We run telephone and television trials between ground stations on two continents. We need a repeater satellite to link them, with its launcher adapter and vibration-test fixture.

1. Two craft a year.
2. Receive at 1,725 MHz and send 10 W at 4,170 MHz, evenly all round the craft. One failed repeater must not end the trials.
3. Commands come at 148 MHz; telemetry leaves at 136.14 and 136.62 MHz. The ground can silence the repeaters. All transmission ends for good after about a year.
4. 28 V supply: 45 W on average when new, with the sun broadside, and an hour of relaying in shadow.
5. The last stage spins at 160 rpm when it lets go. No propellant on board; the craft's axis must hold for the year.
6. Craft at most 90 kg, within 840 mm diameter and 1,520 mm above the stage's face.
7. The stage offers sixteen M8 threads on a 256 mm circle, round a clear well 110 mm across and 70 mm deep. The vibration table has eight M10 threads on a 350 mm circle.
8. It leaves at 0.8 m/s or more. No single faulty contact may wake it early or keep it asleep.
9. Launch: a half-sine shock of 30 g and 13 ms, pressing it onto the stage, and 20 g on each unit inside, along and across. Handling: 100 N sideways at the top.
10. Batteries stay between 0 and 40 °C without drawing on the supply.
11. Carry a university's 4.5 kg of instruments: six particle detectors and an 85 by 37 mm test-cell panel, all looking outward, and their counter unit.
12. Safe to handle; made live and armed by hand only after mating.
13. The maker casts, welds, machines, moulds, prints, presses, cuts and forms sheet, winds coils and builds electronics, with suppliers for plating, springs, forgings, composites and pyrotechnics.

The designer's answer:

## What the brief fixes

A craft released at 160 rpm without propellant is best left spinning. It then stays upright only if its moment of inertia is greatest about the spin axis. An evenly filled cylinder 680 mm across meets that only if it is under 1.73 × 340 = 590 mm high. The body chosen below is 785 mm high, so heavy units must stand far out.

| Question | Taken | Rejected | Why |
|---|---|---|---|
| Steadying | Whole craft spins | Still platform on a bearing | A motor and bearing must run for a year on scarce power |
| Array | Cells on eight sides | Fold-out paddles | The sides already give enough, without hinges |
| Frame | Cross of four webs | Central tube, 246 mm | Units move from 275 to about 160 mm radius and keep a third of their spin inertia |
| Release | Two-jaw clamp, one explosive bolt | Several bolts round a flange | Every bolt would have to part |
| VHF aerials | Four rods folded under the base | Fixed rods | 290 + 415 × cos 30° = 650 mm radius, against 420 |
| Warmth | Shutter worked by vapour pressure | Fixed opening and heater | The opening loses up to 21 W, nearly half the supply |

## Body and balance

The body is an octagonal prism 405 mm high under a taper 380 mm high. Batteries, tube supplies and electronics stand in opposed pairs on the webs, most at 275 mm radius. Two racks carry four more units, square to the pair of transmitting tubes. Brass bars at the web tips are cut to length on the balancing machine. The spin inertia should then be 1.06 times the greatest transverse one, an estimate to be measured. A coil trims the axis against the Earth's field, and two part-filled tubes damp wobble.

## Load path to the stage

Cleats lead the webs into a turned launcher ring. Between webs, tubes, instruments and panels weigh about 9 kg a bay, or 2.6 kN at 30 g. A 12 mm plate rib carries each bay from the launcher ring to the base and shoulder rings. Its strut slopes at 57° and is 11.7 mm deep: 2,600 / sin 57° / (11.7 × 12) = 22 MPa, before dynamic gain. Shelves and braces tie the webs together.

## Letting go

Two identical jaws wedge the 200 mm flanges together on 20° faces. When the bolt parts, a plunger gives 80 falling to 20 N over 35 mm, or 1.75 J, and swings them open to rubber buffers at 30°.

The spring has 7 mm wire, 55 mm mean diameter and five coils, so its rate is 28.6 N/mm. Pressed 50 mm it gives 1.43 kN, and 45 mm later 0.14 kN. That is 35 J, so 79 kg leaves a heavy stage at √(2 × 35 / 79) = 0.94 m/s. A cocking screw holds the pusher until the clamp is shut.

Four switches, two series pairs in parallel, wake the craft. One stuck closed can't wake it; one stuck open can't stop it.

## One mast, two radio lines

Horns round the spin axis look the same at every turn. Their feeds are nested: a 6 mm rod in a 14 mm bore is 60 × ln(14/6) = 51 ohm, and that 15 mm tube in a 36 mm bore is 53 ohm.

The receive slots leave only two bridges of the core, about 27 mm² together. The clamped stack must therefore carry bending. 100 N at the tip makes 23.9 N m there, and the 46/40 mm silica ring stays closed above 2.4 kN of clamping. That puts 88 MPa in the bridges.

## Sun, shadow and heat

Each panel has two 240 mA chains on the prism and two of 180 mA on the taper. Eight panels give 6.7 A, or 6.7 / π = 2.1 A over a turn: 59 W at 28 V. Three 3 Ah batteries feed an hour's relaying, 2.7 A plus about 0.4 A for the rest. That takes 3.1 of 9 Ah.

The regulators' and limiter's power transistors and the two dump resistors stand on three doublers on the base deck's rim. At 33 V each 36 ohm resistor makes 30 W, so the two are kept apart. The doublers may reach about 73 °C, to be tested.

Twelve windows in the deck open 0.05 m² through a 15° turn. At 30 °C the vapour gives 59 N; the open spring takes 51 N and the bellows' own stiffness 8 N. That leaves nothing for friction, so the shutter opens fully only somewhat warmer. At 10 °C bellows and shut spring balance at 29 N, so it closes fully only somewhat colder.

## Throwing out the whips

A 15 g rod at 160 rpm feels 0.18 N m at its pivot when stowed, against 0.07 N m of friction. Near the end of its 125° the spin's torque falls below friction, and the rod's speed carries it on: about 0.34 J gained against 0.15 J lost. Rods shorter than a quarter wave fit under the base; a coupling network matches them.

## Materials and processes at two a year

| Pieces | Material | Process | What it asks |
|---|---|---|---|
| Webs, decks, shelves, racks, panel skins | 5052-H32 | Laser, brake | Bend radii; web and shelf holes drilled after bending |
| Base ring, doublers, ribs | 6061-T6 plate | Laser, jig drilling | Flat outlines |
| Launcher ring, pusher, jaws | 7075-T6 | Turned; jaws then milled | Round profiles |
| Adapter, mast foot, sleeves, tip | 6061-T6 | Turned | The same |
| Cases, battery trays, filters | 6061-T6 | Milled | Rounded pockets |
| Four horn discs | 5052-H32, 0.5 mm | Spun | Open shapes, 2 mm bends |
| Whip insulators and catches | Phenolic laminate | Turned, milled | Thick walls |

No made piece needs a die of its own.

## Bought units and wiring

Tubes, converters, cells, detectors, pyrotechnics and bellows are bought. Eight junction blocks on the webs, linked by a ring main, take the leads of units, instruments and panels. Grommets pass cables through the webs.

## Assembly and access

The frame is riveted, then filled from the post outward: small blocks, units, shelves, ribs, racks, tubes, instruments. The mast is stacked on its core, and the panels close the body. Five screws free a panel for service. The cocked adapter waits while four eye bolts lower the craft; jaws, bolt and plunger follow. Two plugs in the top deck go in last.

## Check against the brief

1. Two a year: met, without dies.
2. Radio: two repeaters, each with a 10 W tube, so redundancy is met. 10 W at the horn is missed: cable and switch losses leave less, and the loss is to be measured. The tubes and their high-voltage supplies must be ordered stronger by that loss, and will draw more current and give off more heat. Evenness is to be tested; the horns have no polariser.
3. Command and telemetry: met in layout; a command drops either regulator's relay and so silences its repeater; a one-year timer opens the bus for good. Commands are uncoded, so a stranger could send them. That stays open: the decoders need a code, unless the buyer, still to be asked, wants none.
4. Power: 59 W new and broadside, met. An hour in shadow takes 34 % of the batteries' charge, and more with the stronger tubes, but is to be tested: twenty cells at 1.2 V, less a diode, leave about 23.6 V, close to the 22.8 V at which the repeaters are cut off.
5. Steady axis: to be tested; the 6 % inertia margin is thin. If it measures less, the tip bars must be heavier.
6. Mass about 79 kg, to be weighed. 752 mm diameter over a detector's cone and 1,365 mm above the stage: met.
7. Bolt circles and well: met; the cocked stem reaches 60 mm into the well.
8. Separation: 0.94 m/s, met by calculation. Single contact fault: missed at two places, though met by the four switches, and by the timer's four contacts in the bus, paired like those switches. A lone contact there would keep the craft asleep if it failed open, and transmitting if it stuck shut. The timer is also to be tested. The clamp bolt's one initiator could leave the craft clamped and asleep: it needs a second, on its own line. The array's one link in the enable plug needs a twin too, in the spare ways.
9. Shock: not shown yet, and to be tested. In 1.5 mm sheet, local bending would come near 231 MPa in the shoulder ring and 256 MPa in the base deck, over 5052's yield of 193 MPa and its strength of 228 MPa. Both are therefore 2 mm thick, which adds 0.6 kg. The same moments then give (1.5 / 2)² = 0.56 of those stresses, or 130 and 144 MPa. Stiffer sheet may draw more load to itself; a third more would still stay under yield, but set and cracks must be looked for. These sums show no dynamic gain, which for a half-sine can reach 1.77, or 255 MPa in the deck. It must be worked out, and the sheet thickened if this gain and the load drawn by stiffer sheet together add over a third. A shock the other way would be worse. 20 g on units: a battery pack pulled square off its web puts 108 N on each screw, or 12 MPa; the web's bending under two packs, 860 N, must be worked out, and the rest is to be tested. 100 N at the top: open until trials give a tightening torque that keeps 2.4 kN on the tip.
10. Battery temperature: to be tested, once the heat balance in sun and shadow is worked out.
11. Instruments: met, behind openings in four panels; with their counter unit they weigh 4.48 kg.
12. Safety: met on the craft. Without its plug the array and batteries are off the bus; without the other, the whips' initiators are shorted. The clamp bolt goes in after mating, but its firing line belongs to the stage and isn't designed here. Fired early, it would fling the jaws open at the fitter's hands, so the bolt is bought with a shorting plug on its initiator. The plug stays on until the stage's line, checked dead, is joined by hand. The vibration test uses an inert bolt.
13. Processes: met, as tabled above; plating, springs and pyrotechnics come from suppliers.

The model below doesn't have the stronger tubes and supplies yet: they can't be ordered until the loss is measured. It also still lacks a command code, the clamp bolt's second initiator and the array's second link.

design.py (build123d, millimetres) builds the pieces and their assembly, and ends with product, the parts list, where each made piece names the folder of its shop programs. Its other words: bodies: what moves as one, the first standing still; joins: how the copies of a body hold; joints: a tree, each at 0 in the pose drawn; after: joints that move first; holds_by: the pair that keeps a setting, or hand, or load; stops: copies that meet at the end of a range; loops: pins that close a linkage; followers: pushed along until they touch; springs: their two ends; cables: drawn only; order: each copy with the way it comes from, and how far; show: about six seconds of the product at work; stands: false if it is held, hung or bolted down; mounted: what a wall, door or bench holds; comes_out: pulls right out; along: threaded on before the wire is fixed; yearly: how many are made in a year; spec: the ratings, loads, sizes and flows of such a product; turn: leaves its place by turning; drives: what moves each axis. Part 1 of 5:

FILE: design.py
import math

from build123d import *


def sin(degrees):
    return math.sin(math.radians(degrees))


def cos(degrees):
    return math.cos(math.radians(degrees))


def tan(degrees):
    return math.tan(math.radians(degrees))


def circle_of(radius, count, first=0):
    """Points evenly spaced on a circle."""
    return [polar(radius, first + 360 * k / count) for k in range(count)]


def corners(x, y):
    """The four points at plus and minus x and y."""
    return [(x, y), (-x, y), (-x, -y), (x, -y)]


def turned_by(points, angles):
    """The points, repeated at each angle about the origin."""
    return [(x * cos(a) - y * sin(a), x * sin(a) + y * cos(a)) for a in angles for x, y in points]


def seen_from_above(frames, spots):
    """Where those points of each frame lie in the plan."""
    return [tuple((frame * Pos(x, y)).position)[:2] for frame in frames for x, y in spots]


# ---------------------------------------------------------------- sizes
# Heights named Z_ are above the table. Azimuths are from +x; the body's corners lie at multiples of 45.

# Fasteners: ISO metric coarse
PITCH = {3: 0.5, 4: 0.7, 5: 0.8, 6: 1, 8: 1.25, 10: 1.5, 12: 1.75}
CLEAR = {3: 3.4, 4: 4.5, 5: 5.5, 6: 6.6, 8: 9, 10: 11}
CAP_HEAD = {3: (5.5, 2.5), 4: (7, 3), 5: (8.5, 4), 6: (10, 5), 8: (13, 6), 10: (16, 8)}  # ISO 4762: head, key
BUTTON_HEAD = {3: (5.7, 1.65, 2), 4: (7.6, 2.2, 2.5), 5: (9.5, 2.75, 3)}  # ISO 7380: head, height, key
RIVET_D, RIVET_HOLE = 4, 4.1
EDGE_BREAK = 0.5  # on handled rims; the base ring and the shutter are broken 0.3, and thin sheet is brushed round
CLINCH = {4: (5.4, 7.9, 2), 6: (8.7, 11, 4)}  # self-clinching nuts: hole, body, height
CLINCH_HOLE = CLINCH[4][0]
SOCKET_THREAD, BARREL_THREAD = (16, 1), (14, 1)  # harness receptacles: in the panel, and under the plug's ring
SMALL_THREAD, SMALL_BARREL, SMALL_PLUG_LENGTH, SMALL_SOCKET_TAIL = (8, 0.5), 6, 16, 7  # the miniature connectors of instruments and small units
HIGH_VOLTAGE_THREAD = (18, 1.5)  # no other plug fits it
COAX_THREAD = (10, 0.75)  # 50 ohm threaded connectors
SOCKET_HOLE, JACK_HOLE, SOCKET_FLANGE, JACK_TAIL, JACK_CONTACT = 16.5, 10.5, 22, 12, 5  # both are held by panel nuts
SOCKET_SEAT, PLUG_AXIS, PLUG_REACH = 3, 20, 20  # the barrel's foot over the panel; the cable's exit over that foot, and beside it
JACK_SEAT, PORT_LENGTH, COAX_PLUG_LENGTH = 3, 8, 22

# Body
Z_BODY, PRISM_HEIGHT, TAPER_HEIGHT, LEAN = 200, 405, 380, 14
APOTHEM = 340
Z_SHOULDER = Z_BODY + PRISM_HEIGHT
FACES = [22.5 + 45 * k for k in range(8)]
QUARTERS = [0, 90, 180, 270]

# Solar panels; x runs across a face, y up it, z out of it
OUTER_SKIN, HONEYCOMB, INNER_SKIN = 0.5, 6, 0.8
PANEL_THICKNESS = OUTER_SKIN + HONEYCOMB + INNER_SKIN
SKIN_BEND, SEAM = 1, 0.8
TAPER_LENGTH = TAPER_HEIGHT / cos(LEAN)
SLOPE = Pos(0, PRISM_HEIGHT, 0) * Rot(-LEAN, 0, 0)
PATCH_SCREW, PATCH_HOLE, PATCH_WASHER, PATCH_LEAD, LEAD_HOLE, LEAD_BORE, INSERT_D = (23, 62), 6.5, (12, 1), (15, 81), 4, 2.5, 12
FILM = 0.3  # under the cells
FOOT_LIP, FOOT_SCREW_X, FOOT_SCREW_APOTHEM = (180, 21), 70, 319  # the lip under the base ring
TOP_LIP, TOP_SCREW_X, TOP_SCREW_APOTHEM, TOP_SLOT, SHIM = (144, 25), 55, 224, (5.5, 11.5), 1.5  # the lip over the top deck, on shims
DIODE_BLOCK, DIODE_BLOCK_Y = (50, 26, 8), 135
BIG_PORT, SMALL_PORT = (42, 333, 50), (104, 340, 12)  # x, y, diameter
WINDOW = (46, 283, 86, 38)  # x, y, width, height
PANEL_KINDS = {22.5: "port", 202.5: "port", 112.5: "window", 292.5: "window"}

# Cells of 10 x 20 in shingles, each lapped under the next, with 1.5 silica covers
CELL_STEP, CELL_LOW, CELL_HIGH, COLUMN_GAP, RIBBON = 8.7, 1.9, 2.3, 2.1, (2, 0.3)
FULL = (5, 5, 5)
LOWER_ROW, UPPER_ROW, OPEN_ROW = (19.7, 19.3), (19.9, 19.1), (20.7, 18.4)  # pitch and height
# A string lists its rows from below; a number is a shingle of so many cells, a negative one a bare space.
STRINGS = {
    "String 4 rows": (LOWER_ROW, [FULL] * 4),
    "String beside port": (LOWER_ROW, [FULL[:2]] * 4),
    "String band 1": (OPEN_ROW, [(5, 5, 5, 3, 5, 5), (5, 5, 5, -1, 2, 5, 5), (5, 5, 5, -3, 5, 5), (5, 5, 5, -3, 5, 5)]),
    "String band 2": (UPPER_ROW, [(5, 5, 5, 5, 5)] * 3),
    "String band 3": (UPPER_ROW, [(5, 5, 5, 5, 3)] * 3),
    "String band 4": (UPPER_ROW, [(5, 5, 5, 5, 2)] * 3),
    "String band 5": (UPPER_ROW, [(5, 5, 5, 5)] * 3),
}
SHINGLE = FULL[0] * CELL_STEP
COLUMN = SHINGLE + COLUMN_GAP
STRING_X, STRING_FIRST, STRING_PITCH = 1.5 * COLUMN, 1.5, 80.5
STRING_Y = [STRING_FIRST + block * STRING_PITCH for block in range(5)]
ROWS_4, ROWS_5 = ([y + row * LOWER_ROW[0] for row in range(4)] for y in STRING_Y[3:])  # the lower edges of the rows in the two upper blocks
OVER_WINDOW, OVER_PORT, WINDOW_TOP_BLOCK = 303.2, 361.9, 324  # the row over each opening, and the block over the window's row
NARROW_RIBBON = (0.5, 0.3)  # the width of the ribbons round an opening, and their room beside a row
# Round an opening the shingles are joined four in parallel, as in any block, and these groups in series from the minus end.
# A group gives the side of its plus, and each shingle's column and lower edge; column 0 lies right of the panel's middle.
GROUPED_STRINGS = {
    "String at window": [
        (1, [(column, y) for column in (0, 1) for y in (ROWS_4[0], OVER_WINDOW)]),
        (1, [(2, y) for y in ROWS_4])],
    "String at port": [
        (1, [(0, y) for y in (*ROWS_4[:3], OVER_PORT)]),
        (1, [(1, y) for y in (*ROWS_4[:3], OVER_PORT)]),
        (1, [(2, y) for y in ROWS_4]),
        (-1, [(2, OVER_PORT), *[(column, ROWS_5[3]) for column in (2, 1, 0)]]),
        (-1, [(-1, y) for y in ROWS_5])],
}
LEFT_CHAIN, RIGHT_CHAIN = ([("String 4 rows", side * STRING_X, y) for y in STRING_Y] for side in (-1, 1))
PRISM_CHAINS = {  # two chains, four shingles in parallel all along, each from its minus end: name, middle and lower edge
    "plain": [LEFT_CHAIN, RIGHT_CHAIN],  # 75 and 75 cells in series
    "window": [LEFT_CHAIN, [*RIGHT_CHAIN[:3], ("String at window", 0, 0), ("String 4 rows", STRING_X, WINDOW_TOP_BLOCK)]],  # 75 and 70
    "port": [[*LEFT_CHAIN[:4], ("String beside port", -2 * COLUMN, STRING_Y[4])], [*RIGHT_CHAIN[:3], ("String at port", 0, 0)]],  # 70 and 70
}
TAPER_CHAINS = [  # two chains of 70 cells and three rows, each from its minus end: name and lower edge
    [("String band 1", 4.5), ("String band 3", 211), ("String band 4", 271)],
    [("String band 2", 89), ("String band 2", 148.7), ("String band 5", 332.4)]]
STRING_TAB, BRIDGE_DROP, LEAD_LANE = 4, 5, (8.7, 87)  # the cross ribbons from a string's ends; the gaps in which wires reach the panel's lead

# Stand; its own +x points at the hinge bracket
STAND_TURN = -51
PAD_D, PAD_HEIGHT, PAD_CIRCLE, PAD_COUNT = 60, 16, 175, 8
FIXTURE_D, FIXTURE_HEIGHT, FIXTURE_BORE, PAD_COUNTERBORE = 420, 70, 64, (18, 30)
TABLE_SCREW = 70  # M10, through the fixture and its pads into the table
TABLE_TOP = TABLE_SCREW - (PAD_HEIGHT + FIXTURE_HEIGHT - PAD_COUNTERBORE[1])  # over those screws' tips, which are the assembly's z = 0
RIM_HOLES, RIM_HOLE_Z, RIM_HOLE_DEPTH = (-43, -30), 34, 15
Z_ADAPTER, Z_SEPARATION = PAD_HEIGHT + FIXTURE_HEIGHT, 156
ADAPTER_FOOT_R, ADAPTER_TOP_R, ADAPTER_CONE, ADAPTER_RIM = 147, 116, 55, 3
ADAPTER_SCREWS, ADAPTER_COUNTERBORE = circle_of(128, 16, 11.25), (15, 20)
ADAPTER_FLOOR, SPRING_SEAT = 30, (64, 3)
FLANGE_R, FLANGE_RIM, NECK_R, PILOT_R, WEDGE = 100, 3, 93, 90, 20  # the clamp joint of the launcher
JAW_R, JAW_HEIGHT, JAW_GROOVE_R, JAW_START, JAW_SWING = (94.5, 110), 15.8, 101, 14, 30
LIP_END, JAW_RELIEF_R = 135, 101.5  # farther from the hinge the lips would lock on the flanges
JAW_BACK = [polar(JAW_R[1], 104), (-85, 92), (-110.5, 60)]  # the jaw is deeper where it has no lips
HINGE_X, HINGE_PIN, HINGE_LENGTH, EYE_R, LAP_R = 129, 8, 16, 9, 19
PIN_STEM, PIN_HEAD, CATCHER_X = (6, 8), (10, 2.5), (140.5, 160)  # the catcher is a fin on the bracket, between the jaws' buffers
BUFFER, BUFFER_STUD, BUFFER_ARM = (15, 20), (4, 10), 22  # it takes a jaw's 1.7 J in 7 mm, with 560 N, and the jaw is free to swing so far
TAIL = (36, 10, 8)  # the jaw's tail under the buffer: length, thickness, and its end beyond the stud
PIN_FLOAT = 1  # the pin's slot is so much longer than its stem, so that the jaws centre themselves
BOLT_X, BOLT_GAP, BOLT_LUG, KEEPER_Y = -121, 4, (-130, 20), 17.5  # the lug's end and its thickness
KICK_X, KICK_EAR, KICK_BARREL, KICK_NOSE, KICK_STROKE = -140, (-147, 10), (14, 84), 5, 35  # the plunger that opens the jaws
BRACKET_THICKNESS, BRACKET_TOP, BRACKET_TOE, BRACKET_HOLES = 12, 146, (205, 1, 6), [(138, 49, 8), (161, 17, 10)]
BRACKET_SLOT, BRACKET_SCREWS, BRACKET_COUNTERBORE = (112, 14), [(119, 0), (133, 0)], (11, 7)  # in the adapter: the slot's end and its floor
COCK_Z, COCK_TIP, COCK_THREAD, COCK_HEAD, COCK_TURNS = 14, 3, (12, 104, 125), (18, 160), 10  # from the axis to its tip, its thread and its head's end
# Two jack screws ISO 4017 M8 x 140, on washers, draw the pusher down to be cocked, and are taken out again. They have 15 of thread when they
# begin, and pass through the adapter's floor, 30 into the fixture
JACK_SCREWS, JACK_THREAD, JACK_ROOM = circle_of(42, 2, 90), 18, 11
Z_PUSHER, PUSHER_D, PUSHER_PLATE, STEM_D, STROKE, STOP_DISC = 194, 124, 6, 30, 45, (44, 5)
SPRING_D, SPRING_WIRE, SPRING_COILS, SPRING_FREE = 62, 7, 5, 125  # 1.4 kN fitted, 35 J, about 1 m/s
Z_SPRING = Z_ADAPTER + ADAPTER_FLOOR - SPRING_SEAT[1]
SPRING_FITTED = Z_PUSHER - PUSHER_PLATE - Z_SPRING
COAST = 150

# Frame
SHEET, SHEET_BEND = 1.5, 1.5
DECK_SHEET = 2  # the base deck and the shoulder ring, which the launch shock would bend past yield in 1.5; also the ring's bend radius
Z_DECK, Z_RING, Z_ROOF, ROOF_SHEET = 210, 640, 982, 1.2  # the top of the base deck, the underside of the shoulder ring, the top of the top deck
Z_UNDER = Z_DECK - DECK_SHEET
DECK_APOTHEM, BASE_RING, BASE_RING_RIVET_X = 330, (309, 329, 6), 105
LAUNCHER_R, LAUNCHER_WALL, LAUNCHER_FLANGE = 123, 3, (138, 7.5)
LAUNCHER_BOLT_R, LAUNCHER_BOLT_TURN = 130.5, 6
GUIDE_D, GUIDE_NOSE, GUIDE_BORE, GUIDE_HUB, GUIDE_FLANGE = 20, (18, 8), 12, 32, (84, 5)  # the pusher's recess, and the nose that stands clear in it
GUIDE_SCREWS = circle_of(36, 4, 45)
POST, POST_RIVET_Z, POST_PORT, BUSH = 40, (260, 425, 590, 765, 930), (10, 915), (16, 4, 5, 3)  # the bush: hole, bore, length, slit
WEB_TIP, WEB_NECK, WEB_TOP, WEB_LIP, RIVET_LINE = 346, 272, 190, 20, 12
TIP_LIP, TIP_LIP_END = 30, (12, 40)  # under the shoulder the tip's lip narrows to so much, over that length
FLOOR_RIVETS, LEDGE_RIVETS, ROOF_RIVETS = (62, 195, 255, 324), (308, 330), (75, 125, 172)
BRACE_R, BRACE_Z, BRACE_WIDTH, BRACE_FOOT, BRACE_RIB, BRACE_RIVETS = 187, (290, 436, 650), 26, 20, 8, (-6.5, 6.5)
Z_SHELF, SHELF_BAND, SHELF_FLANGE, SHELF_RIB, SHELF_RIB_END = 450, (218, 262), 11.5, 12, 4  # its underside, and its two edges from the axis, across the bay
# A rib stands in the middle of each bay. It is turned a little about its heel, to pass between the sensor bracket and the rack's units
RIB_PLATE, RIB_TURN, RIB_SLOPE, RIB_FILLET = 12, 1, 57, 6
RIB_HEEL, RIB_HEEL_HEIGHT, RIB_KNEE, RIB_TOE, RIB_HEAD = (123, 137), 22, 305, (336, 352), (312, 338)  # from the axis; the knee lies outside the shelf and the instruments
RIB_HEEL_SCREW, RIB_TOE_SCREW, RIB_HEAD_SCREWS, RIB_THREADS = [(LAUNCHER_BOLT_R, 0)], [(344, 0)], [(319, 0), (331, 0)], {6: 13, 5: 11, 4: 11}  # size and depth
LIFT_AT, LIFT_BLOCK, LIFT_RIVETS = (148, 972), (40, 16, 16), (-12, 12)
WEB_CUTOUTS = [
    [(44, 740), (84, 740), (84, 900), (44, 900)],
    [(104, 738), (228, 738), (204, 834), (104, 834)],
    [(104, 854), (199, 854), (174, 954), (104, 954)],
]
GROMMET, UPPER_GROMMET, LOWER_GROMMET = (20, 16, 24, 2, 0.5), (105, 700), (150, 262)  # hole, bore, flange, lip, barb
CLEAT, CLEAT_RIVETS, CLEAT_RIVET_Z = (25, 5, 84), range(-36, 37, 12), 16
TIP_CLEAT, TIP_CLEAT_R, TIP_CLEAT_LINE, TIP_CLEAT_RIVETS, TIP_CLEAT_FEET = (20, 3, 40), 326, 12, (-12, 0, 12), (-13, 13)  # the outer foot takes the base ring too
RING_BORE_R, RING_LIP, RING_TAB = 275, (236, 10), (24, 31)
ROOF_APOTHEM, ROOF_LIP, ROOF_BORE, ROOF_WINDOW_R, ROOF_SPOKE = 234, (180, 9), 37.4, (72, 195), 52
BLANKET, TOP_BLANKET_R, BASE_BLANKET_R = 0.3, (54, 210), (68, 116)

# Blind rivets 4 x 8 in the post
BLIND_RIVET_D = 4  # body diameter
BLIND_RIVET_GRIP = 2 * SHEET  # stack that it is drawn set in
BLIND_RIVET_HEAD = 8.4  # head diameter
BLIND_RIVET_RIM = 0.59  # thickness of the head's rim, over the sheet
BLIND_RIVET_CROWN = 1.7  # height of the head over the sheet
BLIND_RIVET_SINK = 0.0  # depth of the 120 degree countersink, 0 for a dome head
BLIND_RIVET_BULB = 5.8  # diameter of the set blind end
BLIND_RIVET_MANDREL = 2.45  # mandrel diameter

# Thermal shutter; the mechanism's own x is radial
VANES, VANE_R, VANE_OPEN, SHUTTER_SWING = 12, (168, 250), 14, 15
SHUTTER_R, SHUTTER_SHEET, Z_SHUTTER = (156, 262), 1, 203.5
GUIDE_SPOOL, SPOOL_GROOVE, SPOOL_PLAY = (12, 20, 7), 1.5, 0.3  # waist, flanges, height
OUTER_SPOOLS = circle_of(SHUTTER_R[1] + GUIDE_SPOOL[0] / 2 + SPOOL_PLAY, 6, 8)
INNER_SPOOLS = circle_of(SHUTTER_R[0] - GUIDE_SPOOL[0] / 2 - SPOOL_PLAY, 8, FACES[0])
MECHANISM_TURN, PIN_R, PIN_D, PIN_HEIGHT, PIN_TAB, SPRING_POST_HEIGHT = 135, 155, 6, 20, 14, 16
PIVOT_X, PIVOT_D, PIVOT_FOOT, LEVER_SHEET, LEVER_WIDTH = 265, 8, (14, 4), 2, 16
SHORT_ARM, SPRING_ARM, SPRING_POST, POST_GROOVES, HOOK_GROOVE = 30, 45, (230, -87), (6, 12), (1.6, 0.6)
PIN_AT = polar(PIN_R, -SHUTTER_SWING / 2)
LONG_ARM = math.dist(PIN_AT, (PIVOT_X, 0))
LEVER_TURN = math.degrees(math.asin(-PIN_AT[1] / LONG_ARM))
ROD_PIN_AT = (PIVOT_X + SHORT_ARM * cos(LEVER_TURN), SHORT_ARM * sin(LEVER_TURN))
BELLOWS_D, BELLOWS_SPAN, BELLOWS_AXIS, BELLOWS_FOOT, BELLOWS_SCREWS = 24, (22, 82), 16, 16, [(35, 17), (70, 17)]
# Ethyl chloride boils in the bulb. On the bellows' 314 mm2 its vapour gives 29 N at 10 C and 59 N at 30 C, whatever the stroke;
# once the shutter is at its stop, more warmth only adds force: 82 N at 40 C, which is 8 N on the shutter's pin
BULB, CAPILLARY = (110, 12, 20), 1.6
RETURN_SPRING = (10, 1.2, 30, 52)  # outside, wire, coils, free length; at the rod it is 29 N shut and 51 N open, and the bellows adds 8

# Equipment: all units have the same feet, staggered so that each of two units back to back has its own nuts in the web
UNIT, UNIT_CORNER, EAR_LENGTH, EAR, UNIT_FEET = (150, 104), 4, 178, 4, turned_by([(82, 44), (82, -32)], (0, 180))
NUT_RELIEFS, NUT_RELIEF = [(x, -y) for x, y in UNIT_FEET], 8.5  # room for the nuts of the unit behind
SLOTS = {"upper": (275, 540), "lower": (275, 360), "inner": (152, 540)}  # as far out as the panels allow; the inner slot is on side 1 only
RACK_FACES, RACK_APOTHEM, RACK_X, RACK_WIDTH, RACK_RIB, RACK_LIP = (157.5, 337.5), 322, -48, 110, 20, 22  # they lie square to the pair of tubes
RACK_SLOTS, RACK_FOOT, RACK_SCREW_X, RACK_SCREW_APOTHEM = (540, 360), 16, 42, (304, 308)  # the screws in the deck, and in the shoulder ring
CASE_HEIGHT, CASE_WALL, CASE_POCKET_R, LEDGE, LID = 50, 4, 20, (72, 5, 12), 3
LID_SCREWS, LID_SOCKET, LID_JACKS = corners(69, 46), (20, 0), [(-40, 24), (-40, -24)]
BOARD, BOARD_X, BOARD_SCREWS, BOARD_HEADER = (84, 93, 1.6), -9, corners(35, 42), (33, 0)
CHASSIS_STUDS, CHASSIS_PADS, TROUGH_X = [(52, 17), (52, -17), (46, -32), (62, -6)], [(33, 26), (33, -17), (33, -29), (33, 15)], (-70, 38)
INPUT_SOCKET, INPUT_HEADER = LID_JACKS  # the encoder's second socket, and its header
STUD, CHOKE_TOP, TRANSISTOR_TOP = (5, 7.5), 30, 18
# The hot parts of the regulators and the limiter stand on three doublers on the deck's rim, which radiates; x is radial, and y leads away from the web
DOUBLER, DOUBLER_CORNER, DOUBLER_AT = (68, 64, 8), 4, (286, 55)
DOUBLER_RIVETS, RESISTOR_AT, TRANSISTOR_AT = [(-26, -24), (26, -24), (8, 24), (-26, 24)], (-8, 0), (21, 2)
DOUBLER_SIDES = {0: -1, 1: 1, 3: 1}  # web and side: under the limiter and the two regulators
CELL_D, CELL_LENGTH, CELL_PITCH, CELL_POST, MINUS_POST = 33, 61, 34.5, (4, 2.5), 10  # size D
CELL_ROW = CELL_PITCH * sin(60)
CELL_CHAIN = [(k * CELL_PITCH, -CELL_ROW) for k in (1, 0, -1)] + [(k * CELL_PITCH, 0) for k in (-1.5, -0.5, 0.5, 1.5)] + [(k * CELL_PITCH, CELL_ROW) for k in (1, 0, -1)]
TRAY_HEIGHT, COVER, COVER_WINDOW, TIE_SCREWS, PACK_SOCKET = 26, 4, 27, corners(CELL_PITCH, CELL_ROW / 3), (62, -38)
LINK, LINK_SLOT, PACK_LEAD, FUSE, FUSE_AT = (7, 0.5), 8, (68, -18), (4, 8.5, 8), (70, 2)
GUARD = (134, 92, 0.5)
CAN_D, CAN_BORE, CAN_HEIGHT, CAN_FLANGE, CAN_TOP, CAN_SCREWS = 96, 88, 88, (116, 4), 4, circle_of(53, 6, 30)
CAN_OFFSET = 7  # the tall can stands so much nearer the post than its feet, to clear the panel
CAN_PAD, CAN_PILOT, O_RING, O_GROOVE, CAN_SOCKETS = 10, 2, (92, 2), (2.7, 1.5), [(-20, 0), (20, 0)]
MODULE, MODULE_STUD, MODULE_POSTS, POST_HEIGHT, ROUND_BOARD = (78, 38), (5, 6), circle_of(34, 3, 60), 6, 82
PRIMARY_AT, BOARD_FLAT, MODULE_LEADS = (5, -12), 31, [(35, 8), (35, -8)]  # the module's two leads rise beside the board's flat
FILTER_HEIGHT, TROUGH_LENGTH, TROUGH_CORNER, TUNER_PITCH = 22, 126, 10, 34
PORT_POST, POST_SPIGOT = (7, 15, 7), 4  # across, high, its socket's depth
TUNING_DISC, TUNING_GAPS = (16, 5), (2.9, 6.8)  # over the floor: the discs at 1,725 MHz, the bare screws at 4,170 MHz
TROUGHS = [(22, 30, 52), (-22, 26, 49)]  # the receive filter and the transmit filter: y, width, and x of the ports
FILTER_PORTS = [(side * x, y) for y, _, x in TROUGHS for side in (-1, 1)]
FILTER_TUNERS = [(k * TUNER_PITCH, y) for y, _, _ in TROUGHS for k in (-1, 0, 1)]
FILTER_SCREWS = [(x, y) for x in (-69, -23, 23, 69) for y in (-46, 0, 46)]
BLOCK, BLOCK_FEET, BLOCK_PORT_PITCH, BLOCK_SOCKET = (76, 44, 20), 45, 19, (28, 12)
INNER_BLOCK, LOWER_BLOCK = (66, 540), {1: (150, 356), -1: (162, 356)}  # on either side of a web
JUNCTION, JUNCTION_R, Z_JUNCTION, JUNCTION_FEET = (84, 30, 16), 190, {1: 700, -1: 688}, 49
JUNCTION_WAYS = [(4 * k - 38, 4 * row - 10) for k in range(20) for row in range(6)]
WEIGHT_BAR, WEIGHT_R, WEIGHT_SCREWS = (12, 35), 337, 25
WEIGHT_TAPS = [(WEIGHT_SCREWS * k, 0) for k in (-3, 0, 3)]
WEIGHT_HOLES = [325 + WEIGHT_SCREWS * k for k in range(12)]  # a row up each web's tip
# One bar for each web, cut on the balancing machine: they bring the centre of mass onto the spin axis, and the spin inertia to 1.06 times the greatest across
WEIGHT_LENGTHS = (230, 185, 199, 253)
WEIGHT_HEIGHTS = [WEIGHT_HOLES[k] for k in (5, 7, 7, 4)]  # and these set the principal axis upright

# Travelling-wave tubes
TUBE_FACES, TUBE_X, TUBE_APOTHEM, TUBE_D, GUN = (67.5, 247.5), -60, 292, 36, (46, 70)
TUBE_LENGTH, TUBE_PORTS = 380, (74, 290)  # the output and the input, over the collector's end
SINK, SINK_FLOOR, SINK_SCREWS, SINK_SIDE_SCREWS = (56, 48, 44), 6, corners(21, 12), [(-23, 32), (23, 32)]
CLAMP_THICKNESS, CLAMP_BOLTS, CLAMP_GAP, Z_CLAMPS = 16, 23, 0.6, (330, 470)
BRACKET_SHEET, RAIL_LIP, RAIL_RIB, RAIL_SCREWS = 2, 19, 8, [(TUBE_X - 16, 304), (TUBE_X + 16, 304)]

SENSOR_APOTHEM, SENSOR_PLATE, SENSOR_ARCH, SENSOR_LIP, SENSOR_RIB = 296, (-2, 114), (30, 80, 246), 18, 14
SENSOR_HANGERS, SENSOR_FOOT, SENSOR_FOOT_APOTHEM = [(20, 308), (90, 308)], (20, 24), 316
NOSE = APOTHEM - SENSOR_APOTHEM + BRACKET_SHEET
BIG_HEAD, BIG_NOSE, BIG_SCREWS, CONE = (56, 56, 50), 46, [(22, 22), (-22, -22)], (28, 9, 33)
SMALL_HEAD, SMALL_NOSE, SLIM_HEAD, SLIM_NOSE, HEAD_SCREWS = (16, 44, 24), 10, (21, 44, 50), 17, [(0, 17), (0, -17)]
COUNTER, COUNTER_AT = (104, 84, 70), (60, 346)
SLIM_X = [21.5 * k for k in (-1.5, -0.5, 0.5, 1.5)]

# Attitude coil, wobble damper, whips and separation switches
LOOP_R, LOOP_D, DAMPER_WALL, DAMPER_ARC, DAMPER_TAIL, DAMPER_FIRST = 290, 12, 1, 150, 25, -4.5
SADDLE, SADDLE_FIRST, SADDLE_SCREW_R = (-11, 21, 28, 10), 3, 305
COIL_BOX, COIL_BOX_TURN = (12, 16, 11), 115
WHIP_R, WHIP_FIRST, WHIP_STOW, Z_WHIP, WHIP_D, WHIP_LENGTH, WHIP_BUTT = 290, 33.5, 130, 195, 4, 415, 4
WHIP_RAKE, WHIP_SWING = 20, 125  # the pivot leans as much as the rod is raked on it: stowed it lies flat, and swung out it slants 30 degrees down
PIVOT = Rot(0, -WHIP_RAKE, 0)
HUB_HEAD, HUB_JOURNAL, HUB_TOP = (11, 6), (6, 30.5), 40  # heights along the pivot, from the rod's axis
INSULATOR, INSULATOR_FLANGE, CUP, GATE = 18, (22, 28, 31), 12, (-5, 1)  # the gate's rim and its floor
SEAT, SEAT_HOLE, SEAT_SCREWS = (26, 40), 21, [(-7, 15), (-7, -15)]
DISC_SPRING, DISC_PRELOAD = (8, 4.2, 0.2, 0.45), 0.19  # DIN 2093 C: outside, inside, thickness, free height; 39 N, and 0.07 N m of friction against 0.18 N m from the spin
CATCH_PIN, CATCH, CATCH_SLOT, CATCH_SCREW = (355, -3.7), (-8, 16, -7, 11, -7), 5, (10.5, 2)  # along and beside the stowed whip; the block's x, y and underside about that pin
PULLER, PULLER_THREAD, PULLER_NOSE, PULLER_PIN, PULLER_STROKE = (14, 30), (8, 0.75), 7.5, 3, 9
SWITCH_SPOTS, SWITCH_THREAD, SWITCH_TRAVEL, UMBILICAL_AT = circle_of(56, 4, 45), (10, 0.75), 3, polar(295, 315)
ENABLE_AT, ARMING_AT = polar(218, 45), polar(218, 135)  # two plugs in the top deck, which a hand reaches when the craft is closed and mated

# Mast
MAST_D, FOOT_FLANGE, MAST_SCREWS = 44, (100, 4), circle_of(42, 8, -15)
FOOT_SPIGOT, JACK_WELL, FEED_SOCKET = (36.9, 45), (32, 6), 16  # the spigot is turned to suit the post's bore
Z_COLLAR, COLLAR, Z_MATCHING, Z_PROBE, PROBE_TURN, PROBE_BLOCK = 1148, (54, 6), 1090, 1046, 200, 19
RECEIVE_LEAD = polar(95, 215)  # where the receive line goes down through the blanket
CORE_D, CORE_BORE, Z_CORE, SLEEVE_BORE = 39, 36, (1120, 1371), 39.2
CORE_THREAD, CORE_THREAD_END, CORE_PILOT = (CORE_D, 1), 30, (37.6, 4)
HORN_SHEET, HORN_BEND, HUB_R, THROAT = 0.5, 2, 45, (86, 12)
THROAT_SPACER, THROAT_PLAY, THROAT_WALL = (46, 40), 0.2, (2, 1.5)  # the window's wall and its floor
HORN_CONE = [(HUB_R, 0), (89, 27), (89, 38)]
HORN_DISH = [(HUB_R, 0), (68, 9), (68, 21)]
HORN_SKIRT = [(HUB_R, 0), (67, 4), (67, 35), (90, 37), (90, 56)]
Z_RECEIVE, Z_TRANSMIT = 1206, 1343  # the undersides of the two throats
SLOT_RINGS = [  # the throat's underside, count, length, width, slant, floor
    (Z_RECEIVE, 2, 48, 4, 10, 4.5), (Z_TRANSMIT, 4, 24, 3, 20, 12.5)]
UPPER_MAST_D, UPPER_FLANGE, Z_UPPER_FLANGE, UPPER_NECK = 43, (70, 5), 1303, 46
TIP_D, Z_TIP, TIP_FLANGE, TIP_THREAD, TIP_PLUG = 17, 1451, 3, (37, 1), 15
Z_TIP_SEAT = Z_CORE[1] + 1
TIP_BORE = (13, 60)  # the stub is hollow, as mass on the mast takes most from the spin's stability
FEED_TUBE, Z_FEED_TUBE, FEED_ROD, Z_FEED_ROD = (15, 14), (986, 1330), (6, 4.5), (983, 1382)  # two nested 50 ohm lines
Z_FEED_SHORT, Z_OUTER_SPACER, Z_INNER_SPACERS, SPACER = Z_RECEIVE + THROAT[1], 1115, (1010, 1300), 4

# Holes that several pieces share
WEB_FLOOR_RIVETS = turned_by([(x, -RIVET_LINE) for x in FLOOR_RIVETS], QUARTERS)
WEB_LEDGE_RIVETS = turned_by([(x, -RIVET_LINE) for x in LEDGE_RIVETS], QUARTERS)
WEB_ROOF_RIVETS = turned_by([(x, -RIVET_LINE) for x in ROOF_RIVETS], QUARTERS)
TIP_DECK_RIVETS, TIP_RING_RIVETS = (turned_by([(TIP_CLEAT_R + x, SHEET / 2 + TIP_CLEAT_LINE)], QUARTERS) for x in TIP_CLEAT_FEET)
BASE_RING_RIVETS = turned_by([(FOOT_SCREW_APOTHEM, side * BASE_RING_RIVET_X) for side in (1, -1)], FACES)
CLEAT_BOLTS = circle_of(LAUNCHER_BOLT_R, 4, LAUNCHER_BOLT_TURN) + circle_of(LAUNCHER_BOLT_R, 4, -LAUNCHER_BOLT_TURN)
DECK_BOLTS = circle_of(LAUNCHER_BOLT_R, 4, 45)
RIBS = [Rot(0, 0, azimuth + 45) * Pos(LAUNCHER_BOLT_R, 0) * Rot(0, 0, RIB_TURN) * Pos(-LAUNCHER_BOLT_R, 0) for azimuth in QUARTERS]  # x from heel to toe
RIB_DECK_SCREWS, RIB_TOP_SCREWS = seen_from_above(RIBS, RIB_TOE_SCREW), seen_from_above(RIBS, RIB_HEAD_SCREWS)
TOP_SCREWS = turned_by([(TOP_SCREW_APOTHEM, side * TOP_SCREW_X) for side in (1, -1)], FACES)
RAIL_CLAMP_SCREWS = [(side * CLAMP_BOLTS, z - Z_DECK) for z in Z_CLAMPS for side in (1, -1)]
COUNTER_SCREWS = [(u + x - COUNTER_AT[0], v + y - COUNTER_AT[1]) for (u, v, _), holes in ((BIG_PORT, BIG_SCREWS), (SMALL_PORT, HEAD_SCREWS)) for x, y in holes]
LIFT_HOLES = turned_by([(LIFT_AT[0], (SHEET + LIFT_BLOCK[1]) / 2)], QUARTERS)
WHIPS = [Rot(0, 0, WHIP_FIRST + azimuth) * Pos(WHIP_R, 0, Z_WHIP) * Rot(0, 0, WHIP_STOW) for azimuth in QUARTERS]  # x along the stowed rod
CATCHES = [frame * Pos(*CATCH_PIN) for frame in WHIPS]
SADDLE_SCREWS = circle_of(SADDLE_SCREW_R, 8, SADDLE_FIRST)
SENSOR_SCREWS = turned_by([(apothem, x) for x, apothem in SENSOR_HANGERS], PANEL_KINDS)
SENSOR_FOOT_SCREWS = turned_by([(SENSOR_FOOT_APOTHEM, x) for x, _ in SENSOR_HANGERS], PANEL_KINDS)
RACK_FOOT_SCREWS, RACK_TOP_SCREWS = (turned_by([(apothem, RACK_X + side * RACK_SCREW_X) for side in (1, -1)], RACK_FACES) for apothem in RACK_SCREW_APOTHEM)
RAIL_TOP_SCREWS = turned_by([(apothem, x) for x, apothem in RAIL_SCREWS], TUBE_FACES)
SINK_DECK_SCREWS = turned_by([(TUBE_APOTHEM - y, TUBE_X + x) for x, y in SINK_SCREWS], TUBE_FACES)
DOUBLER_DECK_RIVETS = [spot for web, side in DOUBLER_SIDES.items() for spot in turned_by([(DOUBLER_AT[0] + x, side * (DOUBLER_AT[1] + y)) for x, y in DOUBLER_RIVETS], [QUARTERS[web]])]
BELLOWS_DECK_SCREWS = turned_by([(ROD_PIN_AT[0] - y, ROD_PIN_AT[1] + x) for x, y in BELLOWS_SCREWS], [MECHANISM_TURN])


# ---------------------------------------------------------------- features
UP = (Align.CENTER, Align.CENTER, Align.MIN)
HERE = Location()
FLIP = Rot(180, 0, 0)
ALONG_X, ALONG_Y = Rot(0, 90, 0), Rot(-90, 0, 0)  # they turn a feature's z onto that axis
CENTRE = [(0, 0)]
BUFFER_SEAT = Pos(HINGE_X, 0) * Rot(0, 0, JAW_SWING) * Pos(BUFFER_ARM, BRACKET_THICKNESS / 2 + BUFFER[1]) * Rot(90, 0, 0)  # on a jaw's tail, z pointing out
COCK, COCK_HOLE = Pos(0, 0, COCK_Z) * Rot(0, -90, 0), COCK_THREAD[0] - PITCH[COCK_THREAD[0]]  # in the adapter, z pointing out


def half_section(points):
    """A sketch of (radius, height) points, to revolve about Z."""
    with BuildSketch(Plane.XZ) as sketch:
        Polygon(*points, align=None)
    return sketch.sketch


def boss(spots, d, z0, z1, at=HERE, mode=Mode.ADD):
    with Locations(*[at * Pos(x, y, z0) for x, y in spots]):
        Cylinder(d / 2, z1 - z0, align=UP, mode=mode)


def bore(spots, d, z0, z1, at=HERE):
    boss(spots, d, z0, z1, at, Mode.SUBTRACT)


def tap(spots, d, depth, top, at=HERE):
    """Blind threads down from top, each drilled three pitches deeper."""
    bore(spots, d, top - depth, top, at)
    bore(spots, d - PITCH[d], top - depth - 3 * PITCH[d], top, at)


def rims(part):
    """The edges of a turned piece's largest diameter, from below."""
    return part.edges().filter_by(GeomType.CIRCLE).group_by(SortBy.RADIUS)[-1].sort_by(Axis.Z)


def hexagon(flats, z0, z1, mode=Mode.ADD):
    with BuildSketch(Plane.XY.offset(z0)) as sketch:
        RegularPolygon(flats / 2, 6, major_radius=False)
    extrude(sketch.sketch, z1 - z0, mode=mode)


def slab(length, width, corner, z0, z1, mode=Mode.ADD):
    with BuildSketch(Plane.XY.offset(z0)) as sketch:
        RectangleRounded(length, width, corner)
    extrude(sketch.sketch, z1 - z0, mode=mode)


def fold(a, b, t, radius, leg, angle=90, z=0, down=False, at=HERE):
    """A bend and its straight leg on the edge from a to b of a sheet that lies from z to z + t, on the left of that edge."""
    along = (Vector(*b) - Vector(*a)).normalized()
    plane = Plane(at * Plane((*a, z), x_dir=(along.Y, -along.X, 0), z_dir=-along).location)

    def spot(r, turn, run=0):
        height = t + radius - r * cos(turn) + run * sin(turn)
        return r * sin(turn) + run * cos(turn), t - height if down else height

    with BuildSketch(plane) as sketch:
        with BuildLine():
            for r in (radius, radius + t):
                ThreePointArc(spot(r, 0), spot(r, angle / 2), spot(r, angle))
                if leg:
                    Line(spot(r, angle), spot(r, angle, leg))
            Line(spot(radius, 0), spot(radius + t, 0))
            Line(spot(radius, angle, leg), spot(radius + t, angle, leg))
        make_face()
    extrude(sketch.sketch, math.dist(a, b), dir=-plane.z_dir)


def octagon(apothem, flat):
    """The outline of a deck whose eight sides are flat over that length, for their lips."""
    return turned_by([(apothem, -flat / 2), (apothem, flat / 2)], FACES)


def vane_windows(first):
    """A sketch of the shutter's ring of windows."""
    with BuildSketch() as window:
        Circle(VANE_R[1])
        Circle(VANE_R[0], mode=Mode.SUBTRACT)
        Polygon((0, 0), polar(2 * VANE_R[1], -VANE_OPEN / 2), polar(2 * VANE_R[1], VANE_OPEN / 2), align=None, mode=Mode.INTERSECT)
        fillet(window.vertices(), 4)
    with BuildSketch() as windows:
        with PolarLocations(0, VANES, first):
            add(window.sketch)
    return windows.sketch


def face_frame(azimuth):
    """On a face's skin, at the middle of its lower edge: x across, y up, z outward."""
    return Rot(0, 0, azimuth + 90) * Pos(0, -APOTHEM, Z_BODY) * Rot(90, 0, 0)


def sleeve(outside, inside, length):
    """A plain tube or washer."""
    with BuildPart() as part:
        boss(CENTRE, outside, 0, length)
        bore(CENTRE, inside, 0, length)
    return part.part


def turned(points):
    """A piece that is one profile, revolved."""
    with BuildPart() as part:
        revolve(half_section(points), Axis.Z)
    return part.part


# ---------------------------------------------------------------- stand
def make_fixture():
    with BuildPart() as part:
        boss(CENTRE, FIXTURE_D, 0, FIXTURE_HEIGHT)
        bore(CENTRE, FIXTURE_BORE, 0, FIXTURE_HEIGHT)  # room for the pusher's stem
        bore(JACK_SCREWS, JACK_ROOM, 0, FIXTURE_HEIGHT)
        chamfer(part.edges().filter_by(GeomType.CIRCLE), EDGE_BREAK)
        pads = circle_of(PAD_CIRCLE, PAD_COUNT)
        bore(pads, CLEAR[10], 0, FIXTURE_HEIGHT)
        bore(pads, PAD_COUNTERBORE[0], FIXTURE_HEIGHT - PAD_COUNTERBORE[1], FIXTURE_HEIGHT)
        chamfer(part.edges(Select.LAST).group_by(Axis.Z)[-1], EDGE_BREAK)
        tap(ADAPTER_SCREWS, 8, 18, FIXTURE_HEIGHT)
        for azimuth in RIM_HOLES:  # for the test's accelerometers
            tap(CENTRE, 10, RIM_HOLE_DEPTH, FIXTURE_D / 2, Rot(0, 0, azimuth) * Pos(0, 0, RIM_HOLE_Z) * ALONG_X)
    return part.part


def make_pad():
    return sleeve(PAD_D, CLEAR[10], PAD_HEIGHT)


def wedge(r):
    """How thick each flange of the clamp joint is at that radius."""
    return FLANGE_RIM + (FLANGE_R - r) * tan(WEDGE)

def make_adapter():
    top, guide, seat = Z_SEPARATION - Z_ADAPTER, STEM_D / 2 + 0.05, ADAPTER_FLOOR - SPRING_SEAT[1]
    with BuildPart() as part:
        revolve(half_section([
            (guide, 0), (ADAPTER_FOOT_R, 0), (ADAPTER_FOOT_R, ADAPTER_RIM), (ADAPTER_TOP_R, ADAPTER_CONE), (NECK_R, ADAPTER_CONE),
            (NECK_R, top - wedge(NECK_R)), (FLANGE_R, top - FLANGE_RIM), (FLANGE_R, top), (PILOT_R + 0.6, top), (PILOT_R, top - 0.6),
            (PILOT_R, ADAPTER_FLOOR), (SPRING_SEAT[0] / 2, ADAPTER_FLOOR), (SPRING_SEAT[0] / 2, seat), (guide + 1, seat), (guide, seat - 1)]), Axis.Z)
        bore(ADAPTER_SCREWS, CLEAR[8], 0, top)
        bore(ADAPTER_SCREWS, ADAPTER_COUNTERBORE[0], ADAPTER_COUNTERBORE[1], top)
        bore(JACK_SCREWS, 8, 0, ADAPTER_FLOOR)
        bore(JACK_SCREWS, CLEAR[8], 0, ADAPTER_FLOOR - JACK_THREAD)
        with BuildSketch(Plane.XY.offset(BRACKET_SLOT[1])):
            SlotCenterPoint((ADAPTER_FOOT_R, 0), (BRACKET_SLOT[0], 0), BRACKET_THICKNESS + 0.1)
        extrude(amount=ADAPTER_CONE, mode=Mode.SUBTRACT)
        bore(BRACKET_SCREWS, CLEAR[6], 0, BRACKET_SLOT[1])
        bore(BRACKET_SCREWS, BRACKET_COUNTERBORE[0], 0, BRACKET_COUNTERBORE[1])
        (size, start, seat), well = COCK_THREAD, COCK_HEAD[0] / 2 + 1
        with Locations(COCK):
            add(turned([
                (0, 0), (COCK_HOLE / 2, 0), (COCK_HOLE / 2, start - 4), (size / 2, start - 4), (size / 2, drill_point(seat, well, size / 2)),
                (well, seat), (well, ADAPTER_FOOT_R), (0, ADAPTER_FOOT_R)]), mode=Mode.SUBTRACT)
    return part.part


def drill_point(depth, radius, r):
    """The height at radius r of the cone that a drill of that radius leaves under that depth."""
    return depth - (radius - r) * tan(31)


def make_cocking_screw():
    """Pins the pusher down until the clamp is shut, and again before it is opened by hand; it is taken out for flight. Its axis is a radius of the adapter."""
    (size, start, seat), (head, end), nose = COCK_THREAD, COCK_HEAD, 4.9
    cone = [(r, drill_point(seat, head / 2 + 1, r)) for r in (nose, head / 2)]
    with BuildPart() as part:
        revolve(half_section([
            (0, COCK_TIP), (nose - 1, COCK_TIP), (nose, COCK_TIP + 3), (nose, start - 1), (size / 2, start), (size / 2, seat - 6), (nose, seat - 6),
            *cone, (head / 2, end), (0, end)]), Axis.Z)
        bore([(6 - end, 0)], 6, -head, head, ALONG_X)  # for a tommy bar
    return part.part


def make_hinge_bracket():
    """Carries the jaws' hinge from a slot in the adapter, and so keeps them on the launcher. Drawn lying: x is radial, y is up."""
    top, heel, (toe, sole, foot) = Z_SEPARATION - HINGE_LENGTH / 2 - Z_ADAPTER, ADAPTER_FOOT_R + 1.5, BRACKET_TOE
    tongue, floor, (near, far) = BRACKET_SLOT[0] + 1, BRACKET_SLOT[1], CATCHER_X
    neck = (far, top - (top - foot) * (far - BRACKET_TOP) / (toe - BRACKET_TOP))
    with BuildPart() as part:
        with BuildSketch() as plan:
            Polygon((heel, sole), (toe, sole), (toe, foot), neck, (far, top + HINGE_LENGTH), (near, top + HINGE_LENGTH),
                    (near, top), (tongue, top), (tongue, floor), (heel, floor), align=None)
            fillet([plan.vertices().sort_by_distance(corner)[0] for corner in ((*neck, 0), (heel, floor, 0))], 6)
            for x, y, d in BRACKET_HOLES + [(near - 2, top, 4)]:
                with Locations((x, y)):
                    Circle(d / 2, mode=Mode.SUBTRACT)
        extrude(amount=BRACKET_THICKNESS / 2, both=True)
        tap(BRACKET_SCREWS, 6, 15, -floor, ALONG_Y * FLIP)
        with BuildSketch(Plane(ALONG_Y).offset(top)):
            with Locations((HINGE_X, 0)):
                SlotCenterToCenter(PIN_FLOAT, PIN_STEM[0])
        extrude(amount=-PIN_STEM[1] - 1, mode=Mode.SUBTRACT)
        bore([(HINGE_X, top - PIN_STEM[1] / 2)], 3, 0, BRACKET_THICKNESS)
    return part.part


def make_hinge_pin():
    (stem, depth), (head, height), pin = PIN_STEM, PIN_HEAD, HINGE_PIN / 2 - 0.03
    return turned([
        (0, -depth), (stem / 2 - 0.5, -depth), (stem / 2 - 0.02, 0.5 - depth), (stem / 2 - 0.02, 0), (pin - 0.3, 0), (pin, 0.3), (pin, HINGE_LENGTH),
        (head / 2, HINGE_LENGTH), (head / 2, HINGE_LENGTH + height), (0, HINGE_LENGTH + height)])


def make_clamp_jaw():
    """Half of the V-clamp; the other half is the same piece turned over. Its groove is coated with PTFE, so that the flanges cam it open."""
    (inner, outer), gap, back = JAW_R, BOLT_GAP / 2, JAW_BACK[-1][0]
    lug, ear = (BOLT_LUG[0], gap + BOLT_LUG[1]), (KICK_EAR[0], gap + KICK_EAR[1])
    with BuildPart() as part:
        with BuildSketch() as plan:
            Circle(outer)
            Polygon(polar(inner - 5, JAW_START), polar(2 * outer, JAW_START), (0, 3 * outer), (-2 * outer, gap), (0, gap), align=None, mode=Mode.INTERSECT)
            root = polar(outer - EYE_R + 1.5, JAW_START + 3)
            with Locations(((root[0] + HINGE_X) / 2, root[1] / 2)):
                SlotCenterToCenter(math.dist(root, (HINGE_X, 0)), 2 * EYE_R, math.degrees(math.atan2(root[1], root[0] - HINGE_X)))
            length, thickness, beyond = TAIL
            with Locations(BUFFER_SEAT * Rot(-90, 0, 0) * Pos(beyond, 0)):
                Rectangle(length, thickness, align=(Align.MAX, Align.MIN))
            fillet(plan.vertices().sort_by_distance((BUFFER_SEAT * Pos(beyond - length, 0, -thickness / 2)).position)[:2], 3.5)
            Circle(inner, mode=Mode.SUBTRACT)
            fillet(plan.vertices().filter_by(lambda v: v.X > 0 and abs(math.hypot(v.X, v.Y) - outer) < 0.01), 3.5)
            Polygon(*JAW_BACK, (back, lug[1]), lug, (lug[0], ear[1]), ear, (ear[0], gap), (-inner, gap), polar(inner, LIP_END), align=None)
            Circle(inner, mode=Mode.SUBTRACT)
            with BuildSketch(mode=Mode.SUBTRACT):
                Circle(JAW_RELIEF_R)
                Polygon((0, 0), polar(2 * outer, LIP_END), (-2 * outer, 0), align=None, mode=Mode.INTERSECT)
            fillet([plan.vertices().sort_by_distance((*corner, 0))[0] for corner in (polar(JAW_RELIEF_R, LIP_END), (back, lug[1]), (lug[0], ear[1]))], 3.2)
        extrude(amount=JAW_HEIGHT / 2, both=True)
        revolve(half_section([(NECK_R, -wedge(NECK_R)), (JAW_GROOVE_R, -wedge(JAW_GROOVE_R)), (JAW_GROOVE_R, wedge(JAW_GROOVE_R)), (NECK_R, wedge(NECK_R))]), Axis.Z, mode=Mode.SUBTRACT)
        bore([(HINGE_X, 0)], 2 * LAP_R, -0.05, JAW_HEIGHT)  # the half lap at the hinge
        bore([(HINGE_X, 0)], HINGE_PIN, -JAW_HEIGHT, 0)
        bore([(BOLT_X, 0)], 8.4, 0, lug[1], ALONG_Y)
        bore([(KICK_X, 0)], 8, 0, ear[1], ALONG_Y)  # for the plunger in one jaw, and for its anvil in the other
        bore([(0, KEEPER_Y)], 4, lug[0], BOLT_X, ALONG_X)  # a set screw keeps the fired half of the bolt
        bore(CENTRE, BUFFER_STUD[0], -TAIL[1], 0, BUFFER_SEAT)
    return part.part


def make_pusher():
    """Its top is z = 0. It pushes on the hub of the craft's guide pin."""
    stem, hole, depth = STEM_D / 2 - 0.02, GUIDE_D / 2, GUIDE_NOSE[1] + 1
    end = Z_ADAPTER - STROKE - Z_PUSHER
    with BuildPart() as part:
        revolve(half_section([
            (0, end), (stem - 1, end), (stem, end + 1), (stem, -PUSHER_PLATE), (PUSHER_D / 2, -PUSHER_PLATE), (PUSHER_D / 2, 0),
            (hole + 1, 0), (hole, -1), (hole, -depth), (0, -depth)]), Axis.Z)
        tap(CENTRE, 10, 20, -end, FLIP)
        bore(JACK_SCREWS, CLEAR[8], -PUSHER_PLATE, 0)
        bore(CENTRE, COCK_HOLE, -STEM_D, STEM_D, Pos(0, 0, Z_ADAPTER - Z_PUSHER) * COCK)
    return part.part


def make_pusher_stop():
    return sleeve(STOP_DISC[0], CLEAR[10], STOP_DISC[1])


def make_separation_spring():
    return sleeve(SPRING_D, SPRING_D - 2 * SPRING_WIRE, SPRING_FITTED)


# ---------------------------------------------------------------- frame
def make_launcher_ring():
    """The separation plane is z = 0."""
    top, pilot, inside = Z_UNDER - Z_SEPARATION, PILOT_R - 0.08, LAUNCHER_R - LAUNCHER_WALL
    rim, under = LAUNCHER_FLANGE[0], top - LAUNCHER_FLANGE[1]
    with BuildPart() as part:
        revolve(half_section([
            (PILOT_R - LAUNCHER_WALL, -3), (pilot - 0.6, -3), (pilot, -2.4), (pilot, 0), (FLANGE_R, 0), (FLANGE_R, FLANGE_RIM), (NECK_R, wedge(NECK_R)),
            (NECK_R, 10), (112, 10), (LAUNCHER_R, 18), (LAUNCHER_R, under), (rim, under), (rim, top),
            (inside, top), (inside, 21.5), (111, 15), (PILOT_R - LAUNCHER_WALL, 15)]), Axis.Z)
        chamfer(rims(part), EDGE_BREAK)
        bore(CLEAT_BOLTS + DECK_BOLTS, CLEAR[6], under, top)
    return part.part


def make_guide_pin():
    """Takes the spring's thrust under the post. Its short nose leads the craft onto the pusher, and leaves the centring to the launcher ring."""
    (flange, thickness), pin = GUIDE_FLANGE, GUIDE_NOSE[0] / 2
    hub = Z_PUSHER - Z_UNDER
    tip = hub - GUIDE_NOSE[1]
    with BuildPart() as part:
        revolve(half_section([
            (GUIDE_BORE / 2, tip), (pin - 2, tip), (pin, tip + 2), (pin, hub), (GUIDE_HUB / 2, hub), (GUIDE_HUB / 2, -thickness),
            (flange / 2, -thickness), (flange / 2, 0), (GUIDE_BORE / 2, 0)]), Axis.Z)
        bore(GUIDE_SCREWS, CLEAR[4], -thickness, 0)
    return part.part


def make_base_ring():
    inner, outer, thickness = BASE_RING
    with BuildPart() as part:
        with BuildSketch() as plan:
            RegularPolygon(outer, 8, major_radius=False)
            RegularPolygon(inner, 8, major_radius=False, mode=Mode.SUBTRACT)
            fillet(plan.vertices(), 10)
        extrude(amount=thickness)
        bore(BASE_RING_RIVETS + TIP_RING_RIVETS, RIVET_HOLE, 0, thickness)
        bore(turned_by([(FOOT_SCREW_APOTHEM, side * FOOT_SCREW_X) for side in (1, -1)], FACES) + SENSOR_FOOT_SCREWS, 4, 0, thickness)
        bore(RIB_DECK_SCREWS, CLEAR[5], 0, thickness)
    return part.part


def make_base_deck():
    """Closes the wide end. Its rim radiates the heat of the tubes, the regulators and the limiter, and its windows are the shutter's."""
    with BuildPart() as part:
        with BuildSketch() as plan:
            RegularPolygon(DECK_APOTHEM, 8, major_radius=False)
            fillet(plan.vertices(), 10)
            add(vane_windows(SHUTTER_SWING), mode=Mode.SUBTRACT)
            add(stop_slot(), mode=Mode.SUBTRACT)
        extrude(amount=DECK_SHEET)
        bore(WEB_FLOOR_RIVETS + BASE_RING_RIVETS + TIP_DECK_RIVETS + TIP_RING_RIVETS + DOUBLER_DECK_RIVETS, RIVET_HOLE, 0, DECK_SHEET)
        bore(CLEAT_BOLTS + DECK_BOLTS, CLEAR[6], 0, DECK_SHEET)
        bore(RIB_DECK_SCREWS, CLEAR[5], 0, DECK_SHEET)
        bore(GUIDE_SCREWS, CLINCH_HOLE, 0, DECK_SHEET)
        bore(OUTER_SPOOLS + INNER_SPOOLS + SINK_DECK_SCREWS + SENSOR_FOOT_SCREWS + RACK_FOOT_SCREWS + BELLOWS_DECK_SCREWS + [polar(PIVOT_X, MECHANISM_TURN)], CLEAR[4], 0, DECK_SHEET)
        bore(turned_by([SPRING_POST], [MECHANISM_TURN]) + seen_from_above(CATCHES, [CATCH_SCREW]), CLEAR[3], 0, DECK_SHEET)
        bore(seen_from_above(WHIPS, [((Z_WHIP - Z_UNDER - DECK_SHEET / 2) * tan(WHIP_RAKE), 0)]), SEAT_HOLE, 0, DECK_SHEET)
        bore(seen_from_above(WHIPS, SEAT_SCREWS), CLEAR[4], 0, DECK_SHEET)
        bore(seen_from_above(CATCHES, CENTRE), PULLER_THREAD[0] + 0.4, 0, DECK_SHEET)
        bore(SWITCH_SPOTS, JACK_HOLE, 0, DECK_SHEET)
        bore([UMBILICAL_AT], SOCKET_HOLE, 0, DECK_SHEET)
    return part.part


def make_deck_doubler():
    """Spreads the heat of a power transistor and a dump resistor into the deck's rim. Drawn about its middle; it is turned over for the other side of a web."""
    half = DOUBLER[2] / 2
    with BuildPart() as part:
        slab(*DOUBLER[:2], DOUBLER_CORNER, -half, half)
        bore(DOUBLER_RIVETS, RIVET_HOLE, -half, half)
        bore([RESISTOR_AT, TRANSISTOR_AT], STUD[0], -half, half)
    return part.part


def stop_slot():
    """The arc in which the shutter's pin runs; its ends are the two stops."""
    span = SHUTTER_SWING - math.degrees(0.96 / PIN_R)
    with BuildSketch() as slot:
        with BuildLine(mode=Mode.PRIVATE) as path:
            CenterArc((0, 0), PIN_R, MECHANISM_TURN - span / 2, span)
        SlotArc(path.edges()[0], PIN_D + 1)
    return slot.sketch


def make_post():
    """Square tube, blind-riveted to the webs. The mast's spigot stands in it, and the transmit line leaves by a hole that passes its plug."""
    x, z = POST_PORT
    with BuildPart() as part:
        with BuildSketch():
            Rectangle(POST, POST)
            Rectangle(POST - 2 * SHEET, POST - 2 * SHEET, mode=Mode.SUBTRACT)
        extrude(amount=Z_ROOF - ROOF_SHEET - Z_DECK)
        for azimuth in QUARTERS:
            bore([(Z_DECK - height, -RIVET_LINE) for height in POST_RIVET_Z], RIVET_HOLE, POST / 2 - SHEET, POST / 2, Rot(0, 0, azimuth) * ALONG_X)
        bore([(Z_DECK - z, x)], BUSH[0], POST / 2 - SHEET, POST / 2, ALONG_X)
    return part.part


def web_nuts(side):
    """The screws of the units and the junction block on one side of a web, as radius and height."""
    units = [(r + side * y, z + x) for slot, (r, z) in SLOTS.items() for x, y in UNIT_FEET if side > 0 or slot != "inner"]
    return units + [(JUNCTION_R + end * JUNCTION_FEET, Z_JUNCTION[side]) for end in (1, -1)]


def block_feet(spot):
    return [(spot[0], spot[1] + end * BLOCK_FEET) for end in (1, -1)]
